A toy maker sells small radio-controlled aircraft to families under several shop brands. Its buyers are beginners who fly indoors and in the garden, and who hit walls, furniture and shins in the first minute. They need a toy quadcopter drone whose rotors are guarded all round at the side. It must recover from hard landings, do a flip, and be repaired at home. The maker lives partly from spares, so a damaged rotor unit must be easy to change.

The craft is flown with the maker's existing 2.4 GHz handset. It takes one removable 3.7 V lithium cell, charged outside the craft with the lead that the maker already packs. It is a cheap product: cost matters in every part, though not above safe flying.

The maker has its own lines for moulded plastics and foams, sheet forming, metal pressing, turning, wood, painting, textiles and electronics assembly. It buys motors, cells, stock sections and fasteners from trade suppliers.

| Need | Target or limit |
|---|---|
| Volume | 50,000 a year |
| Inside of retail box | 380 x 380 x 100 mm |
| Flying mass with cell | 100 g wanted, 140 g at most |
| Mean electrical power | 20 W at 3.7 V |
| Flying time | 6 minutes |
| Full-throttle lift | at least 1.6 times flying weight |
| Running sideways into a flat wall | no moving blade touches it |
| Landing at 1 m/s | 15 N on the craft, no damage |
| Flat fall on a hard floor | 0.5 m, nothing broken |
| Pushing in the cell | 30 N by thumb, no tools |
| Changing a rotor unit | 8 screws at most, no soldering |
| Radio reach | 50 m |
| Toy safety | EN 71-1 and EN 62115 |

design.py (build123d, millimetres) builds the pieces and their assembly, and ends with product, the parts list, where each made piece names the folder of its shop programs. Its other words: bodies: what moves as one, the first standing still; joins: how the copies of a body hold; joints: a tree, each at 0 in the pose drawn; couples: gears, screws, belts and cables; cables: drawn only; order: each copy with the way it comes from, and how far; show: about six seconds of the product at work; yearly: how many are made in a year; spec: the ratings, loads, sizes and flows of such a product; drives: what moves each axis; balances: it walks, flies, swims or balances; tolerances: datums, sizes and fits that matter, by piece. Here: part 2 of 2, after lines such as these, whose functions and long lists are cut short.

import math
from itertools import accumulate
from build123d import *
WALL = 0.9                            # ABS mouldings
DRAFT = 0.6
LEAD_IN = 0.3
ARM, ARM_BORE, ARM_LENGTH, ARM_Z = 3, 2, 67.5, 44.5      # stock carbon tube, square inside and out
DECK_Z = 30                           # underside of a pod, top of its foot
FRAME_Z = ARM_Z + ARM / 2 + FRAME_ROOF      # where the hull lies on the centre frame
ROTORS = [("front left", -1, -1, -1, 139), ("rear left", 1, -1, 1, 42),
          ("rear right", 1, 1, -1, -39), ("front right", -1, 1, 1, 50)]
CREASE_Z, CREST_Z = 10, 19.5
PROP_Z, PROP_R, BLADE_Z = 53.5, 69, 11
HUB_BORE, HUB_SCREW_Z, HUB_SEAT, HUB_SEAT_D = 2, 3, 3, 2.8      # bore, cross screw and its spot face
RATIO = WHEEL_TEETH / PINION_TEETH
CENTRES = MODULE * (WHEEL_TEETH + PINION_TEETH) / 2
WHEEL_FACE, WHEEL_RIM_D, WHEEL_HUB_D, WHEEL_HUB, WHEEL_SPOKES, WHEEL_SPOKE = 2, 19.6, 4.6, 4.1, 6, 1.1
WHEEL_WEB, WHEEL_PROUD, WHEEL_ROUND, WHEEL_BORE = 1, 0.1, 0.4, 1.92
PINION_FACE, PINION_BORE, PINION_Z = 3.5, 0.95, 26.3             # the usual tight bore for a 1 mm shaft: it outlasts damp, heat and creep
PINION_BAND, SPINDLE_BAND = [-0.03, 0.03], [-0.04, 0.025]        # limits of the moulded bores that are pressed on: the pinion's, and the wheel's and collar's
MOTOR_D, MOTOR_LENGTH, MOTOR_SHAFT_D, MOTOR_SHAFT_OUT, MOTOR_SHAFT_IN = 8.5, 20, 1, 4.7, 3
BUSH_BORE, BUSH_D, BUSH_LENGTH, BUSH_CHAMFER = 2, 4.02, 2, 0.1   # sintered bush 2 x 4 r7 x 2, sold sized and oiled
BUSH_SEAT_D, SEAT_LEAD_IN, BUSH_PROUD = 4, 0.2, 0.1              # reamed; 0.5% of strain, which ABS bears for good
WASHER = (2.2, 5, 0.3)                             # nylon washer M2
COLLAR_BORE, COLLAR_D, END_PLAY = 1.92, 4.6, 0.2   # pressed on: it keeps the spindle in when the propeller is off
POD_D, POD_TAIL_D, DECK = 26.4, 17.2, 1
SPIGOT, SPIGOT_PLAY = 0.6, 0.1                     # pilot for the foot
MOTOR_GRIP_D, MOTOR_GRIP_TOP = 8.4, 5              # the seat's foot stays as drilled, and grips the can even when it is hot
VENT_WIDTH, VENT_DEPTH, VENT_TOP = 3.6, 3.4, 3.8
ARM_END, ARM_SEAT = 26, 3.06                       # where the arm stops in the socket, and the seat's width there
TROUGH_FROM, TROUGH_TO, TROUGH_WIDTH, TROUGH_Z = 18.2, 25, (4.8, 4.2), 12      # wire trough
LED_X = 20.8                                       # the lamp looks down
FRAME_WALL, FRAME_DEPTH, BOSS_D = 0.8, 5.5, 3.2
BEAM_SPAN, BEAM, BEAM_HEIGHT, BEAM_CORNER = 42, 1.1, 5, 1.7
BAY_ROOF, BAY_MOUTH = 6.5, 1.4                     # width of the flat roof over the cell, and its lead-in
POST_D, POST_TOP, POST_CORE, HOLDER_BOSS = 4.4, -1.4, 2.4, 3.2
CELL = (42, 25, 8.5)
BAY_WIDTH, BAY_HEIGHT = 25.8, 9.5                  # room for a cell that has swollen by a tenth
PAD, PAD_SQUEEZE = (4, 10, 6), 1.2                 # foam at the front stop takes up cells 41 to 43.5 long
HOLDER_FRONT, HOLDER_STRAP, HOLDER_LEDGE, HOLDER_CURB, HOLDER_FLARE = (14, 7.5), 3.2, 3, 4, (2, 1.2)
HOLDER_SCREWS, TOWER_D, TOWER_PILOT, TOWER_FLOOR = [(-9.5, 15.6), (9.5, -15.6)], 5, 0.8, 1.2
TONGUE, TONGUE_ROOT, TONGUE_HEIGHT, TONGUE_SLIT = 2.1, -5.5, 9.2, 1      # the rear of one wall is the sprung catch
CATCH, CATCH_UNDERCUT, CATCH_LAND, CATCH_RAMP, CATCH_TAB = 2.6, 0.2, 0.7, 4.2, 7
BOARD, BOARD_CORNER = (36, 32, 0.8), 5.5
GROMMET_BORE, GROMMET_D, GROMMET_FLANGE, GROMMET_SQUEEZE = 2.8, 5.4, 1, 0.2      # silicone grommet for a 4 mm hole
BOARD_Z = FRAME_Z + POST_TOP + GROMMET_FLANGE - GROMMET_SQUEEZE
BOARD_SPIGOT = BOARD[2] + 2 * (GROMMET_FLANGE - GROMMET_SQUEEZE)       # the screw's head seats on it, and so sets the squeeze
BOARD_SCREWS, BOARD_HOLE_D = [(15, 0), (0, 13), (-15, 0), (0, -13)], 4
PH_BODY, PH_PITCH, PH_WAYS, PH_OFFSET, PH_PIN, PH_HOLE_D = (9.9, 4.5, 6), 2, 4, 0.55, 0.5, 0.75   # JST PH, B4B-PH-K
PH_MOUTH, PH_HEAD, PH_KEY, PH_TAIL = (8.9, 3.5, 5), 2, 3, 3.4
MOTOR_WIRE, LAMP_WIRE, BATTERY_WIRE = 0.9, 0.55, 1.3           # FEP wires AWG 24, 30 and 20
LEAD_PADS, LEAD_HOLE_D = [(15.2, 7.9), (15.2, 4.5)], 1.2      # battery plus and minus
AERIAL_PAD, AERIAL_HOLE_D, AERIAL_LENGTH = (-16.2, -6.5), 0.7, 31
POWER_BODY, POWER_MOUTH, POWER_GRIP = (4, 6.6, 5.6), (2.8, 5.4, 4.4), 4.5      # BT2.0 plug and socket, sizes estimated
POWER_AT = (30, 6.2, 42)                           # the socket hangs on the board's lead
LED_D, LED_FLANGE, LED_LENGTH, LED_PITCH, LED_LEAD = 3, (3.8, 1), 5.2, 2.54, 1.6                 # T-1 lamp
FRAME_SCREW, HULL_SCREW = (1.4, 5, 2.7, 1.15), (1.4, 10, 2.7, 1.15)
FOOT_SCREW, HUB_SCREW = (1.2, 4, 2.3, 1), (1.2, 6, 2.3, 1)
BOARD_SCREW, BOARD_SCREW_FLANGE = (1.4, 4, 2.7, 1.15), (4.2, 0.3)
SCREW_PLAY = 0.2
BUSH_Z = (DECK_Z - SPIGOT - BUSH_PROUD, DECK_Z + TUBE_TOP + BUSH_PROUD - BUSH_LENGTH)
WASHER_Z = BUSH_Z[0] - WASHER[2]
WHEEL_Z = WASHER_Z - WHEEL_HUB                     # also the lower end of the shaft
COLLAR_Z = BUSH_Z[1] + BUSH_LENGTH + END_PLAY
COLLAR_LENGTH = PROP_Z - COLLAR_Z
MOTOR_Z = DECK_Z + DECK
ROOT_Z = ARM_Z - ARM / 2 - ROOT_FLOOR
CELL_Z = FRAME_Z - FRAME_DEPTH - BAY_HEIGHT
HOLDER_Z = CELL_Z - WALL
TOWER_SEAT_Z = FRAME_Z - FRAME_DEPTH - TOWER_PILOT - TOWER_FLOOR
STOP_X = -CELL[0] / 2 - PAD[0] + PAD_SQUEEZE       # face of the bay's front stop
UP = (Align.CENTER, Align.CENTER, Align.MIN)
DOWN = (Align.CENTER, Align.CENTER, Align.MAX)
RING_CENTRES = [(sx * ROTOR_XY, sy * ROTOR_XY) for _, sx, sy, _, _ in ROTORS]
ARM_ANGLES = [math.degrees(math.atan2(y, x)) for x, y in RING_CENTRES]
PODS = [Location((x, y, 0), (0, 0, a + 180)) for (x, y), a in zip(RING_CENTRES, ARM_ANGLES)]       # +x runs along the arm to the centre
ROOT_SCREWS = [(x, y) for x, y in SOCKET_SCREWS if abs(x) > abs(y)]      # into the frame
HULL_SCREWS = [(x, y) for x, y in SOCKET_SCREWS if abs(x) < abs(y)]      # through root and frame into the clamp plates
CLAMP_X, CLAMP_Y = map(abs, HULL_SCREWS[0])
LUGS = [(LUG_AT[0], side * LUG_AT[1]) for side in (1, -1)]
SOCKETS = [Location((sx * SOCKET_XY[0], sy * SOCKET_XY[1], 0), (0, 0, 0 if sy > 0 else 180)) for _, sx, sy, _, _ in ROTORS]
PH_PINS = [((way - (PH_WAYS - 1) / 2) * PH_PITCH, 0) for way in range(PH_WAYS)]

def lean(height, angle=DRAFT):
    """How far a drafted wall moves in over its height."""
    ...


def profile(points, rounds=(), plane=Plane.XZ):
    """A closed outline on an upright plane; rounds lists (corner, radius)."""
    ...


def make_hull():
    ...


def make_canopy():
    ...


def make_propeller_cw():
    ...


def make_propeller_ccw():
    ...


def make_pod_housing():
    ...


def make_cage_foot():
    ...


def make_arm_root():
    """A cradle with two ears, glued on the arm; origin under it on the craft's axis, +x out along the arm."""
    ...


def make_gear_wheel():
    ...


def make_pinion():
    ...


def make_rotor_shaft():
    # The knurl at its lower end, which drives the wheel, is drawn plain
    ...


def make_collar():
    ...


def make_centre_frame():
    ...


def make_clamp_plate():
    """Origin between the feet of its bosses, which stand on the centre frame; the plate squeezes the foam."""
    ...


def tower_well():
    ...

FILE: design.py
def make_battery_holder():
    """A tray that is open to the rear. The rear of its +y wall springs aside, and its barb closes behind the cell."""
    end, side, top, rear = CELL[0] / 2, BAY_WIDTH / 2, WALL + BAY_HEIGHT, BEAM_SPAN / 2 + BEAM
    wall = WALL + 2 * lean(top)
    front, outer, tower = STOP_X - wall, side + wall, abs(HOLDER_SCREWS[0][0])
    with BuildPart() as holder:
        # Floor: two ledges and three straps; a slit frees the tongue
        with BuildSketch():
            slit, notch = side - TONGUE_SLIT, end - TONGUE_SLIT
            Polygon((front, -outer), (rear, -outer), (rear, slit - CATCH), (notch, slit - CATCH), (notch, slit), (TONGUE_ROOT, slit),
                    (TONGUE_ROOT, outer), (front, outer), align=None)
            for start, stop in ((front + HOLDER_STRAP, TONGUE_ROOT - HOLDER_STRAP), (TONGUE_ROOT, notch - HOLDER_STRAP)):
                with Locations(((start + stop) / 2, -TONGUE_SLIT / 2)):
                    RectangleRounded(stop - start, BAY_WIDTH - TONGUE_SLIT - 2 * HOLDER_LEDGE, 2, mode=Mode.SUBTRACT)
        extrude(amount=WALL)
        extrude(profile([(rear - BAY_MOUTH, WALL), (rear, WALL - 0.4), (rear, WALL)]), amount=side, both=True, mode=Mode.SUBTRACT)
        # Walls: a curb with a flared mouth, and two that rise to the frame's ring beam; the front stop
        mouth = [(rear, -side), (rear + HOLDER_FLARE[0], -side - HOLDER_FLARE[1])]
        for start, height in ((front, HOLDER_CURB), (tower, top)):
            with BuildSketch():
                Polygon((start, -side), (start, -outer), *[(x - 0.3, y - wall) for x, y in mouth], *mouth[::-1], align=None)
            extrude(amount=height, taper=DRAFT)
        for corner, size, height in (((-rear, side), (rear - tower, wall), top), ((front, -HOLDER_FRONT[0] / 2), (wall, HOLDER_FRONT[0]), HOLDER_FRONT[1])):
            with BuildSketch(), Locations(corner):
                Rectangle(*size, align=Align.MIN)
            extrude(amount=height, taper=DRAFT)
        # The curb runs on round the front, and ties the stop to both side walls
        with BuildSketch():
            Polygon((front, -outer), (STOP_X, -outer), (STOP_X, side), (-tower, side), (-tower, outer), (front, outer), align=None)
        extrude(amount=HOLDER_CURB, taper=DRAFT)
        # Tongue with its undercut barb, ramp and finger tab
        with BuildSketch():
            tip, back, tab = side - CATCH, side + TONGUE, end + CATCH_TAB
            Polygon((-tower, side), (end + CATCH_UNDERCUT, side), (end, tip), (end + CATCH_LAND, tip), (end + CATCH_LAND + CATCH_RAMP, side), (tab, side + HOLDER_FLARE[1]),
                    (tab, side + HOLDER_FLARE[1] + wall), (end + CATCH_RAMP, back), (-tower, back), align=None)
        extrude(amount=TONGUE_HEIGHT, taper=DRAFT)
        # Screw towers, whose tops take the ends of the frame's bosses
        with Locations(*HOLDER_SCREWS):
            Cone(TOWER_D / 2 + lean(top), TOWER_D / 2, top, align=UP)
            add(tower_well(), mode=Mode.SUBTRACT)
            with Locations((0, 0, top)):
                Cone((BOSS_D + SPIGOT_PLAY) / 2 - SEAT_LEAD_IN, (BOSS_D + SPIGOT_PLAY) / 2, TOWER_PILOT, align=DOWN, mode=Mode.SUBTRACT)
                Cylinder((FRAME_SCREW[0] + SCREW_PLAY) / 2, top, align=DOWN, mode=Mode.SUBTRACT)
    return holder.part


def board_outline():
    x, y, c = BOARD[0] / 2, BOARD[1] / 2, BOARD_CORNER
    return [(x, y - c), (x - c, y), (c - x, y), (-x, y - c), (-x, c - y), (c - x, -y), (x - c, -y), (x, c - y)]


def make_control_board():
    with BuildPart() as board:
        with BuildSketch():
            Polygon(*board_outline(), align=None)
            with Locations(*BOARD_SCREWS):
                Circle(BOARD_HOLE_D / 2, mode=Mode.SUBTRACT)
            with Locations(*SOCKETS), Locations(*PH_PINS):
                Circle(PH_HOLE_D / 2, mode=Mode.SUBTRACT)
            with Locations(*LEAD_PADS):
                Circle(LEAD_HOLE_D / 2, mode=Mode.SUBTRACT)
            with Locations(AERIAL_PAD):
                Circle(AERIAL_HOLE_D / 2, mode=Mode.SUBTRACT)
        extrude(amount=BOARD[2])
    return board.part


# ---------------------------------------------------------------- bought parts

def make_arm():
    with BuildPart() as arm:
        with BuildSketch(Plane.YZ):
            Rectangle(ARM, ARM)
            Rectangle(ARM_BORE, ARM_BORE, mode=Mode.SUBTRACT)
        extrude(amount=ARM_LENGTH)
    return arm.part


def make_motor():
    with BuildPart() as motor:
        Cylinder(MOTOR_D / 2, MOTOR_LENGTH, align=UP)
        chamfer(motor.edges().filter_by(GeomType.CIRCLE), LEAD_IN)
        Cylinder(MOTOR_SHAFT_D / 2 + 0.02, MOTOR_SHAFT_IN, align=UP, mode=Mode.SUBTRACT)
    return motor.part


def make_motor_shaft():
    with BuildPart() as shaft:
        with Locations((0, 0, MOTOR_SHAFT_IN)):
            Cylinder(MOTOR_SHAFT_D / 2, MOTOR_SHAFT_IN + MOTOR_SHAFT_OUT, align=DOWN)
    return shaft.part


def make_thrust_washer():
    bore, outside, thick = WASHER
    with BuildPart() as washer:
        Cylinder(outside / 2, thick, align=UP)
        Cylinder(bore / 2, thick, align=UP, mode=Mode.SUBTRACT)
    return washer.part


def make_bush():
    with BuildPart() as bush:
        Cylinder(BUSH_D / 2, BUSH_LENGTH, align=UP)
        Cylinder(BUSH_BORE / 2, BUSH_LENGTH, align=UP, mode=Mode.SUBTRACT)
        chamfer(bush.edges().filter_by(GeomType.CIRCLE), BUSH_CHAMFER)
    return bush.part


def make_grommet():
    """Origin on the board's underside."""
    with BuildPart() as grommet:
        with Locations((0, 0, -GROMMET_FLANGE), (0, 0, BOARD[2])):
            Cylinder(GROMMET_D / 2, GROMMET_FLANGE, align=UP)
        Cylinder(BOARD_HOLE_D / 2, BOARD[2], align=UP)
        Cylinder(GROMMET_BORE / 2, 2 * (BOARD[2] + GROMMET_FLANGE), mode=Mode.SUBTRACT)
    return grommet.part


def make_battery_pad():
    """Origin in the middle of its sticky face."""
    with BuildPart() as pad:
        Box(*PAD, align=(Align.MIN, Align.CENTER, Align.CENTER))
    return pad.part


def make_led():
    """Looks down; origin under its flange, leads clipped."""
    with BuildPart() as led:
        Cylinder(LED_FLANGE[0] / 2, LED_FLANGE[1], align=UP)
        Cylinder(LED_D / 2, LED_LENGTH - LED_FLANGE[1], align=DOWN)
        fillet(led.edges().sort_by(Axis.Z)[0], LED_D / 2 - 0.1)
        with Locations(*[(0, side * LED_PITCH / 2, LED_FLANGE[1]) for side in (1, -1)]):
            Box(0.5, 0.5, LED_LEAD, align=UP)
    return led.part


def make_pod_socket():
    """Origin on the board, in the middle of its row of pins."""
    with BuildPart() as socket:
        with Locations((0, -PH_OFFSET, PH_BODY[2])):
            Box(*PH_BODY, align=DOWN)
            Box(*PH_MOUTH, align=DOWN, mode=Mode.SUBTRACT)
        with Locations((0, PH_BODY[1] / 2 - PH_OFFSET, PH_BODY[2])):
            Box(PH_KEY, 2, PH_MOUTH[2], align=DOWN, mode=Mode.SUBTRACT)
        with Locations(*PH_PINS):
            Box(PH_PIN, PH_PIN, PH_TAIL, align=DOWN)
    return socket.part


def make_pod_plug():
    """Origin as that of its socket."""
    with BuildPart() as plug:
        with Locations((0, -PH_OFFSET, PH_BODY[2])):
            Box(PH_MOUTH[0] + 0.02, PH_MOUTH[1] + 0.02, PH_MOUTH[2], align=DOWN)
            Box(PH_BODY[0], PH_BODY[1], PH_HEAD, align=UP)
        with Locations((0, PH_MOUTH[1] / 2 - PH_OFFSET, PH_BODY[2])):
            Box(PH_KEY - 0.2, 1, PH_MOUTH[2], align=DOWN)
    return plug.part


def power_key(grow=0):
    """Section of the battery plug's nose; two cut corners keep the poles right."""
    with BuildSketch() as nose:
        Rectangle(POWER_MOUTH[0] + grow, POWER_MOUTH[1] + grow)
        chamfer(nose.vertices().group_by(Axis.Y)[0], 0.8)
    return nose.sketch


def make_battery_socket():
    """Origin in its mouth, which looks down."""
    with BuildPart() as socket:
        Box(*POWER_BODY, align=UP)
        extrude(power_key(), amount=POWER_MOUTH[2], mode=Mode.SUBTRACT)
    return socket.part


def make_battery_plug():
    with BuildPart() as plug:
        Box(POWER_BODY[0], POWER_BODY[1], POWER_GRIP, align=DOWN)
        extrude(power_key(0.02), amount=POWER_MOUTH[2] - 0.2)
    return plug.part


def make_battery():
    # A pouch of 8.5 x 25 x 40, and 2 more for its protection circuit
    with BuildPart() as cell:
        Box(*CELL, align=UP)
        fillet(cell.edges().filter_by(Axis.X), 2)
    return cell.part


def tapping_screw(d, length, head_d, head):
    with BuildPart() as screw:
        revolve(profile([(0, -length), (0.1 * d, -length), (d / 2, 0.8 * d - length), (d / 2, 0), (head_d / 2, 0), (head_d / 2, 0.55 * head),
                         (0.35 * head_d, head), (0, head)]), Axis.Z)
        with Locations((0, 0, head)):
            for turn in (0, 90):
                Box(0.55 * head_d, 0.25 * d, 0.6 * head, rotation=(0, 0, turn), align=DOWN, mode=Mode.SUBTRACT)
    return screw.part


def make_frame_screw():
    return tapping_screw(*FRAME_SCREW)


def make_hull_screw():
    return tapping_screw(*HULL_SCREW)


def make_board_screw():
    with BuildPart() as screw:
        add(tapping_screw(*BOARD_SCREW))
        Cylinder(BOARD_SCREW_FLANGE[0] / 2, BOARD_SCREW_FLANGE[1], align=UP)
    return screw.part


def make_foot_screw():
    return tapping_screw(*FOOT_SCREW)


def make_hub_screw():
    return tapping_screw(*HUB_SCREW)


# ---------------------------------------------------------------- assembly

BLADES = [Location((x, y, 0), (0, 0, rotor[4])) for (x, y), rotor in zip(RING_CENTRES, ROTORS)]
BOARD_TOP = BOARD_Z + BOARD[2]
FLIP = Rot(180, 0, 0)

if __name__ == "__main__":
    cw, ccw = make_propeller_cw(), make_propeller_ccw()
    housing, foot, arm, root, led = make_pod_housing(), make_cage_foot(), make_arm(), make_arm_root(), make_led()
    wheel, pinion, shaft, bush, collar = make_gear_wheel(), make_pinion(), make_rotor_shaft(), make_bush(), make_collar()
    motor, motor_shaft, thrust_washer, grommet = make_motor(), make_motor_shaft(), make_thrust_washer(), make_grommet()
    socket, plug, clamp = make_pod_socket(), make_pod_plug(), make_clamp_plate()
    frame_screw, hull_screw, board_screw = make_frame_screw(), make_hull_screw(), make_board_screw()
    foot_screw, hub_screw = make_foot_screw(), make_hub_screw()
    assembly = Compound(children=[
        Pos(0, 0, FRAME_Z) * make_centre_frame(),  # Centre frame-1
        Pos(0, 0, FRAME_Z) * make_hull(),  # Hull-1
        Pos(0, 0, FRAME_Z + CREST_Z) * make_canopy(),  # Canopy-1
        *[Pos(0, side * CLAMP_Y, FRAME_Z) * clamp for side in (-1, 1)],  # Clamp plate
        Pos(0, 0, HOLDER_Z) * make_battery_holder(),  # Battery holder-1
        Pos(STOP_X, 0, CELL_Z + PAD[2] / 2 + 0.5) * make_battery_pad(),  # Battery pad-1
        Pos(0, 0, CELL_Z) * make_battery(),  # Battery-1
        Pos(*POWER_AT) * make_battery_socket(),  # Battery socket-1
        Pos(*POWER_AT) * make_battery_plug(),  # Battery plug-1
        Pos(0, 0, BOARD_Z) * make_control_board(),  # Control board-1
        *[Pos(0, 0, BOARD_TOP) * place * socket for place in SOCKETS],  # Pod socket
        *[Pos(0, 0, BOARD_TOP) * place * plug for place in SOCKETS],  # Pod plug
        *[Pos(x, y, BOARD_Z) * grommet for x, y in BOARD_SCREWS],  # Grommet
        *[Pos(x, y, FRAME_Z + POST_TOP + BOARD_SPIGOT) * board_screw for x, y in BOARD_SCREWS],  # Board screw
        *[Pos(x, y, ROOT_Z) * FLIP * frame_screw for x, y in ROOT_SCREWS],  # Frame screw
        *[Pos(x, y, TOWER_SEAT_Z) * FLIP * frame_screw for x, y in HOLDER_SCREWS],  # Frame screw
        *[Pos(x, y, ROOT_Z) * FLIP * hull_screw for x, y in HULL_SCREWS],  # Hull screw
        *[pod * Pos(ARM_END, 0, ARM_Z) * arm for pod in PODS],  # Arm
        *[Location((0, 0, ROOT_Z), (0, 0, angle)) * root for angle in ARM_ANGLES],  # Arm root
        *[pod * Pos(0, 0, DECK_Z) * housing for pod in PODS],  # Pod housing
        *[pod * Pos(0, 0, DECK_Z) * foot for pod in PODS],  # Cage foot
        *[pod * Pos(x, y, DECK_Z + DECK) * foot_screw for pod in PODS for x, y in LUGS],  # Foot screw
        *[pod * Pos(LED_X, 0, DECK_Z + TROUGH_Z) * led for pod in PODS],  # LED
        *[pod * Pos(CENTRES, 0, MOTOR_Z) * motor for pod in PODS],  # Motor
        *[pod * Pos(CENTRES, 0, MOTOR_Z) * motor_shaft for pod in PODS],  # Motor shaft
        *[pod * Pos(CENTRES, 0, PINION_Z) * pinion for pod in PODS],  # Pinion
        *[pod * Pos(0, 0, WHEEL_Z) * wheel for pod in PODS],  # Gear wheel
        *[pod * Pos(0, 0, WASHER_Z) * thrust_washer for pod in PODS],  # Thrust washer
        *[pod * Pos(0, 0, z) * bush for pod in PODS for z in BUSH_Z],  # Bush
        *[blade * Pos(0, 0, COLLAR_Z) * collar for blade in BLADES],  # Collar
        *[blade * Pos(0, 0, WHEEL_Z) * shaft for blade in BLADES],  # Rotor shaft
        *[blade * Pos(0, HUB_SEAT, PROP_Z + HUB_SCREW_Z) * Rot(-90, 0, 0) * hub_screw for blade in BLADES],  # Hub screw
        BLADES[0] * Pos(0, 0, PROP_Z) * cw,  # Red propeller CW-1
        BLADES[1] * Pos(0, 0, PROP_Z) * ccw,  # Black propeller CCW-1
        BLADES[2] * Pos(0, 0, PROP_Z) * cw,  # Black propeller CW-1
        BLADES[3] * Pos(0, 0, PROP_Z) * ccw,  # Red propeller CCW-1
    ])

PROPELLERS = ["Red propeller CW-1", "Black propeller CCW-1", "Black propeller CW-1", "Red propeller CCW-1"]
NUMBERS = range(1, len(ROTORS) + 1)
ABOVE, BELOW = [0, 0, 1], [0, 0, -1]


def point(place, *xyz):
    return [round(v, 3) for v in (place * Pos(*xyz)).position]


def way(place, *xyz):
    return [round(v, 4) for v in (Rot(place.orientation) * Pos(Vector(xyz).normalized())).position]


def wire(d, colour, *stops):
    """A wire on the airframe through stops of (place, point, direction)."""
    return {"d": d, "finish": f"{colour} plastic", "through": [["airframe", point(place, *at), way(place, *heading)] for place, at, heading in stops]}


def pod_wires(pod, socket, hand):
    """Two motor wires and two lamp wires, through the arm and up past the board's corner to the pod's plug.

    The motor's red lead goes to way 1 (plus) for a clockwise rotor, and to way 2 for an anticlockwise one."""
    tip, mouth, wires = ARM_END + ARM_LENGTH, BOARD_TOP + PH_BODY[2] + PH_HEAD, []
    for k, (x, _) in enumerate(PH_PINS):
        side = 1 if k % 2 else -1
        if k < 2:
            d, colour, y, z = MOTOR_WIRE, ("dark red", "black")[k if hand < 0 else 1 - k], 0.48 * side, ARM_Z - 0.4
            start = [(pod, (CENTRES + 0.5, y, MOTOR_Z + MOTOR_LENGTH), (0, 0, 1)), (pod, (CENTRES + 3.6, y, MOTOR_Z + MOTOR_LENGTH + 3), (1, 0, 0)),
                     (pod, (LED_X, y, ARM_Z + 5), (0.35, 0, -1))]
        else:
            d, colour, y, z = LAMP_WIRE, ("dark red", "black")[k - 2], 0.6 * side, ARM_Z + 0.5
            start = [(pod, (LED_X + 0.25, side * LED_PITCH / 2, ARM_Z), (1, 0, 0))]
        bend = 3.2 * d
        wires.append(wire(d, colour, *start, (pod, (TROUGH_TO + 0.5, y, z), (1, 0, 0)), (pod, (tip, y, z), (1, 0, 0)),
                          (pod, (tip + bend, y, z + bend), (0, 0, 1)), (pod, (tip + bend, y, mouth), (0, 0, 1)), (socket, (x, -PH_OFFSET, mouth), (0, 0, -1))))
    return wires


def battery_wires():
    """The cell's lead to its plug, and the board's lead through the frame's comb to the socket that hangs on it."""
    here, (x, y, z), wires = Location(), POWER_AT, []
    comb, bend = FRAME_Z + BEAM_HEIGHT + BATTERY_WIRE / 2 + 0.1, 3.4 * BATTERY_WIRE
    for side, colour, (pad_x, pad_y) in zip((1, -1), ("red", "black"), LEAD_PADS):
        wires.append(wire(BATTERY_WIRE, colour, (here, (CELL[0] / 2, -y + 1.4 * side, CELL_Z + CELL[2] / 2), (1, 0, 0)),
                          (here, (x - 1 - side, -3, CELL_Z + 0.5), (0.15, 1, -0.35)),
                          (here, (x - 0.4 * side, pad_y - 4.5, z - POWER_GRIP - 4.5), (0, 1, 0.1)), (here, (x, pad_y, z - POWER_GRIP), (0, 0, 1))))
        wires.append(wire(BATTERY_WIRE, colour, (here, (x, pad_y, z + POWER_BODY[2]), (0, 0, 1)), (here, (x - bend, pad_y, comb), (-1, 0, 0)),
                          (here, (pad_x + bend, pad_y, comb), (-1, 0, 0)), (here, (pad_x, pad_y, BOARD_TOP), (0, 0, -1))))
    return wires


def aerial():
    """A quarter wave of wire; its far end lies free under the canopy."""
    here, (x, y) = Location(), AERIAL_PAD
    return wire(0.6, "white", (here, (x, y, BOARD_TOP), (0, 0, 1)), (here, (x, y, BOARD_TOP + 14), (0, 0, 1)),
                (here, (x - 4, y + 1, BOARD_TOP + 18), (-1, 0.3, 0)), (here, (x - AERIAL_LENGTH + 16.5, y + 4, BOARD_TOP + 18), (-1, 0.3, 0)))


def pod_steps(n):
    """One drive pod with its propeller and arm, built on the bench and sold whole as a spare."""
    pod, blade = PODS[n - 1], BLADES[n - 1]
    # The press's jig takes the shaft by its cross hole, and so sets the collar's height and the way that its dogs lie
    # The four bare leads go through the arm before it is glued, and the plug is crimped on at this bench
    return [
        {"group": f"spindle {n}", "steps": [{"put": [f"Rotor shaft-{n}"]}, {"put": [f"Gear wheel-{n}"], "from": BELOW, "travel": 8},
                                            {"put": [f"Thrust washer-{n}"], "from": ABOVE, "travel": 38}]},
        {"group": f"motor {n}", "steps": [{"put": [f"Motor-{n}", f"Motor shaft-{n}"]}, {"put": [f"Pinion-{n}"], "from": BELOW, "travel": 6}]},
        {"group": f"pod {n}", "steps": [
            {"put": [f"Pod housing-{n}"]},
            {"put": [f"Bush-{2 * n - 1}"], "from": BELOW, "travel": 5}, {"put": [f"Bush-{2 * n}"], "from": ABOVE, "travel": 5},
            {"put": [f"@spindle {n}"], "from": BELOW, "travel": 40}, {"put": [f"Collar-{n}"], "from": ABOVE, "travel": 15},
            {"put": [f"Cage foot-{n}"], "from": BELOW, "travel": 10}, {"put": [f"Foot screw-{2 * n - 1}", f"Foot screw-{2 * n}"], "from": ABOVE, "travel": 30},
            {"put": [f"@motor {n}"], "from": ABOVE, "travel": 40}, {"put": [f"LED-{n}"], "from": ABOVE, "travel": 20},
            {"put": [f"Arm-{n}"], "from": way(pod, 1, 0, 0), "travel": 15}, {"put": [f"Arm root-{n}"], "from": BELOW, "travel": 8},
            {"put": [PROPELLERS[n - 1]], "from": ABOVE, "travel": 15}, {"put": [f"Hub screw-{n}"], "from": way(blade, 0, 1, 0), "travel": 15}]}]


def copies(piece, numbers=NUMBERS):
    return [f"{piece}-{n}" for n in numbers]


def screw(sizes, finish):
    return {"bought": f"TAPPING {sizes[0]}x{sizes[1]}", "finish": finish}


MOTOR = "coreless brushed motor 8520, 3.7 V 2 A, 36000 rpm under load"
MOTOR_TORQUE, MOTOR_PEAK, MOTOR_RPM, MESH_EFFICIENCY = 0.0009, 0.0013, 36000, 0.92      # N m at 1.4 A and at 2 A

product = {
    "name": "Btech quadcopter",
    "yearly": 50000,
    "pieces": {
        "Hull": {"folder": "hull", "material": "foam", "finish": "#1c1d1d plastic"},
        "Canopy": {"folder": "canopy", "material": "ABS", "finish": "#0b0b0c paint"},
        "Red propeller CW": {"folder": "propeller_cw", "material": "PP", "finish": "#f5140f plastic"},
        "Black propeller CW": {"folder": "propeller_cw", "material": "PP", "finish": "black plastic"},
        "Red propeller CCW": {"folder": "propeller_ccw", "material": "PP", "finish": "#f5140f plastic"},
        "Black propeller CCW": {"folder": "propeller_ccw", "material": "PP", "finish": "black plastic"},
        "Arm root": {"folder": "arm_root", "material": "ABS", "finish": "black plastic"},
        "Pod housing": {"folder": "pod_housing", "material": "ABS", "finish": "black plastic"},
        "Cage foot": {"folder": "cage_foot", "material": "PA6", "finish": "black plastic"},
        "Centre frame": {"folder": "centre_frame", "material": "PA6-GF30", "finish": "black plastic"},
        "Clamp plate": {"folder": "clamp_plate", "material": "ABS", "finish": "black plastic"},
        "Battery holder": {"folder": "battery_holder", "material": "ABS", "finish": "black plastic"},
        "Gear wheel": {"folder": "gear_wheel", "material": "acetal (POM)", "finish": "white plastic"},
        "Pinion": {"folder": "pinion", "material": "PA6", "finish": "white plastic"},
        "Rotor shaft": {"folder": "rotor_shaft", "material": "stainless steel 304", "finish": "stainless steel"},
        "Collar": {"folder": "collar", "material": "acetal (POM)", "finish": "black plastic"},
        "Control board": {"folder": "control_board", "material": "FR4", "finish": "green plastic"},
        "Arm": {"bought": f"pultruded carbon-fibre square tube {ARM} x {ARM} x {ARM_BORE}, {ARM_LENGTH} long", "material": "carbon fibre", "finish": "black plastic", "grams": 0.52},
        "Bush": {"bought": "oil-filled sintered bronze bush 2 x 4 x 2", "material": "sintered bronze", "finish": "bronze", "grams": 0.12},
        "Motor": {"bought": MOTOR, "material": "steel", "finish": "blackened steel", "grams": 4.95},
        "Motor shaft": {"bought": MOTOR, "material": "steel", "finish": "steel", "grams": 0.05},
        # The thermistor belongs to the cell's own protection circuit: two leads leave it
        "Battery": {"bought": "lithium polymer cell 852540, 3.7 V 650 mAh 25C, with protection circuit and thermistor", "finish": "aluminium", "grams": 17.5},
        "Battery pad": {"bought": "self-adhesive foam pad 10 x 6 x 4", "material": "foam", "finish": "black rubber", "grams": 0.02},
        "Battery plug": {"bought": "BT2.0 battery plug, 2 poles, 9 A", "material": "PA6", "finish": "white plastic", "grams": 0.3},
        "Battery socket": {"bought": "BT2.0 battery socket, 2 poles, 9 A", "material": "PA6", "finish": "white plastic", "grams": 0.3},
        "Pod socket": {"bought": "JST B4B-PH-K header, 4 ways, 2 A", "material": "PA6", "finish": "white plastic", "grams": 0.2},
        "Pod plug": {"bought": "JST PHR-4 plug, 4 ways, 2 A", "material": "PA6", "finish": "white plastic", "grams": 0.15},
        "LED": {"bought": "T-1 LED lamp, white, 3 V 10 mA", "finish": "clear", "grams": 0.08},
        "Thrust washer": {"bought": "NYLON M2"},
        "Grommet": {"bought": "silicone grommet for a 4 mm hole in 0.8 sheet", "material": "silicone", "finish": "grey rubber", "grams": 0.04},
        "Frame screw": screw(FRAME_SCREW, "zinc steel"),
        "Hull screw": screw(HULL_SCREW, "zinc steel"),
        "Board screw": {"bought": f"flanged tapping screw {BOARD_SCREW[0]} x {BOARD_SCREW[1]}", "material": "steel", "finish": "zinc steel", "grams": 0.09,
                        "threads": [{"male": True, "d": BOARD_SCREW[0], "pitch": -0.63, "from": [0, 0, 0], "to": [0, 0, -BOARD_SCREW[1]]}]},
        "Foot screw": screw(FOOT_SCREW, "blackened steel"),
        "Hub screw": screw(HUB_SCREW, "blackened steel"),
    },
    "bodies": {
        "airframe": ["Centre frame-1"],
        **{f"{name} rotor": [PROPELLERS[n - 1], *(f"{piece}-{n}" for piece in ("Rotor shaft", "Hub screw", "Collar", "Gear wheel", "Thrust washer"))]
           for n, (name, *_) in zip(NUMBERS, ROTORS)},
        **{f"{name} motor": [f"Motor shaft-{n}", f"Pinion-{n}"] for n, (name, *_) in zip(NUMBERS, ROTORS)},
    },
    # The plugs are held by their contacts and pull out by hand
    # Foam contact cement holds the canopy round its plinths; cyanoacrylate holds pods and roots on the arms, and the lamps
    "joins": [
        ["Canopy-1", "Hull-1", "glue"], ["Battery-1", "Battery holder-1", "snap"], ["Battery pad-1", "Battery holder-1", "glue"],
        ["Battery plug-1", "Battery socket-1", "press"],
        *[join for n in NUMBERS for join in (
            [f"Arm-{n}", f"Pod housing-{n}", "glue"], [f"Arm root-{n}", f"Arm-{n}", "glue"],
            [f"Bush-{2 * n - 1}", f"Pod housing-{n}", "press"], [f"Bush-{2 * n}", f"Pod housing-{n}", "press"],
            [f"Motor-{n}", f"Pod housing-{n}", "press"], [f"LED-{n}", f"Pod housing-{n}", "glue"],
            [f"Pinion-{n}", f"Motor shaft-{n}", "press"], [f"Gear wheel-{n}", f"Rotor shaft-{n}", "press"], [f"Collar-{n}", f"Rotor shaft-{n}", "press"],
            [f"Pod socket-{n}", "Control board-1", "solder"], [f"Pod plug-{n}", f"Pod socket-{n}", "press"])],
    ],
    "joints": [{"name": f"{name} {part}", "type": "hinge", "on": "airframe", "moves": f"{name} {part}", "at": point(pod, x, 0, DECK_Z), "axis": ABOVE}
               for (name, *_), pod in zip(ROTORS, PODS) for part, x in (("rotor", 0), ("motor", CENTRES))],
    "couples": [{"follows": f"{name} motor", "drive": f"{name} rotor", "ratio": -RATIO, "between": [f"Pinion-{n}", f"Gear wheel-{n}"]}
                for n, (name, *_) in zip(NUMBERS, ROTORS)],
    "drives": [{"joint": f"{name} rotor", "by": [f"Motor-{n}", f"Motor shaft-{n}"], "rated": round(MOTOR_TORQUE * RATIO * MESH_EFFICIENCY, 4),
                "peak": round(MOTOR_PEAK * RATIO * MESH_EFFICIENCY, 4), "speed": round(MOTOR_RPM / RATIO * 6), "brake": False}
               for n, (name, *_) in zip(NUMBERS, ROTORS)],
    "balances": True,
    "tolerances": {"Pod housing": {"features": [{"at": [CENTRES, 0, (VENT_TOP + MOTOR_GRIP_TOP) / 2], "d": MOTOR_GRIP_D, "size": "H9"}]},
                   "Pinion": {"features": [{"at": [0, 0, PINION_FACE / 2], "d": PINION_BORE, "size": PINION_BAND}]},
                   "Gear wheel": {"features": [{"at": [0, 0, WHEEL_HUB / 2], "d": WHEEL_BORE, "size": SPINDLE_BAND}]},
                   "Collar": {"features": [{"at": [0, 0, round(COLLAR_LENGTH / 2, 3)], "d": COLLAR_BORE, "size": SPINDLE_BAND}]}},

    # Rails. VBAT: the cell, 3.7 V, 4.2 A in hover and 8 A at full throttle, through the BT2.0 plug and the AWG 20 pair to J5.
    #        +3V0: regulator U4, 40 mA, for controller U1, inertial sensor U2 and radio U3 with its wire aerial.
    # Motors: 1 A each in hover and 2 A at full throttle, switched by Q1 to Q4 with flyback diodes D1 to D4, on ways 1 and 2 of J1 to J4; AWG 24 in the arms.
    #         A blocked motor (winding 0.62 ohm) draws 5 A, which trips its resettable fuse, F1 to F4; their 2.6 A still hold full throttle on a warm board.
    #         U1 reads each motor's current on a 10 milliohm shunt, R13 to R16, and stops all four after 0.5 s at half as much again as the throttle needs.
    # Lamps: 10 mA each through R9 to R12, switched by Q5, on ways 3 and 4 of the same plugs; AWG 30 in the arms, on the fine crimp SPH-004T.
    # There is no brake, encoder or stop button: the battery plug isolates the craft.
    # U1's firmware, which ramps the motors, holds their average to 5.4 A and cuts them on a block, signal loss or low voltage, is left out
    "cables": [*[w for pod, socket, (*_, hand, _) in zip(PODS, SOCKETS, ROTORS) for w in pod_wires(pod, socket, hand)], *battery_wires(), aerial()],
    "order": [
        *[step for n in NUMBERS for step in pod_steps(n)],
        {"group": "board", "steps": [{"put": ["Control board-1"]}, {"put": copies("Pod socket"), "from": ABOVE, "travel": 6},
                                     {"put": copies("Grommet"), "from": ABOVE, "travel": 6}, {"put": ["Battery socket-1"], "from": [1, 0, 0], "travel": 10}]},
        {"group": "holder", "steps": [{"put": ["Battery holder-1"]}, {"put": ["Battery pad-1"], "from": [1, 0, 0], "travel": 60}]},
        {"put": ["Centre frame-1"]},
        # Each arm's tip slides onto its ledges, and its own screw holds it before the next one comes
        *[step for n, pod in zip(NUMBERS, PODS) for step in ({"put": [f"@pod {n}"], "from": way(pod, -1, 0, 0), "travel": 20},
                                                             {"put": [f"Frame screw-{n}"], "from": BELOW, "travel": 15})],
        {"put": ["@holder"], "from": BELOW, "travel": 45},
        {"put": copies("Frame screw", (5, 6)), "from": BELOW, "travel": 20},
        {"put": ["@board"], "from": ABOVE, "travel": 20},
        {"put": copies("Board screw"), "from": ABOVE, "travel": 15},
        {"put": copies("Pod plug"), "from": ABOVE, "travel": 10},
        {"put": ["Hull-1"], "from": ABOVE, "travel": 30},
        {"put": copies("Clamp plate", (1, 2)), "from": ABOVE, "travel": 25},
        {"put": copies("Hull screw"), "from": BELOW, "travel": 20},
        {"put": ["Canopy-1"], "from": ABOVE, "travel": 20},
        {"put": ["Battery-1"], "from": [1, 0, 0], "travel": 60},
        {"put": ["Battery plug-1"], "from": BELOW, "travel": 10},
    ],
    "show": [{"light": True, "seconds": 0.5},
             *[{"move": {f"{name} rotor": hand * (turn + hand * yaw) for name, _, _, hand, _ in ROTORS}, "seconds": seconds, "steady": True}
               for turn, yaw, seconds in ((360, 0, 1), (1800, 0, 2), (3600, 360, 2), (3960, 360, 0.8))]],
    # The budget of 101 g has a hull of 16 g. The hull in this foam weighs 35 g, and the floors of the feet add 3 g.
    "spec": {"size": [340, 340, None], "grams": 123,
             "volts": 3.7, "watts": 20, "run_hours": 0.1,
             "loads": [{"on": "Centre frame-1", "newtons": 15, "way": BELOW}]},      # a landing at 1 m/s
}
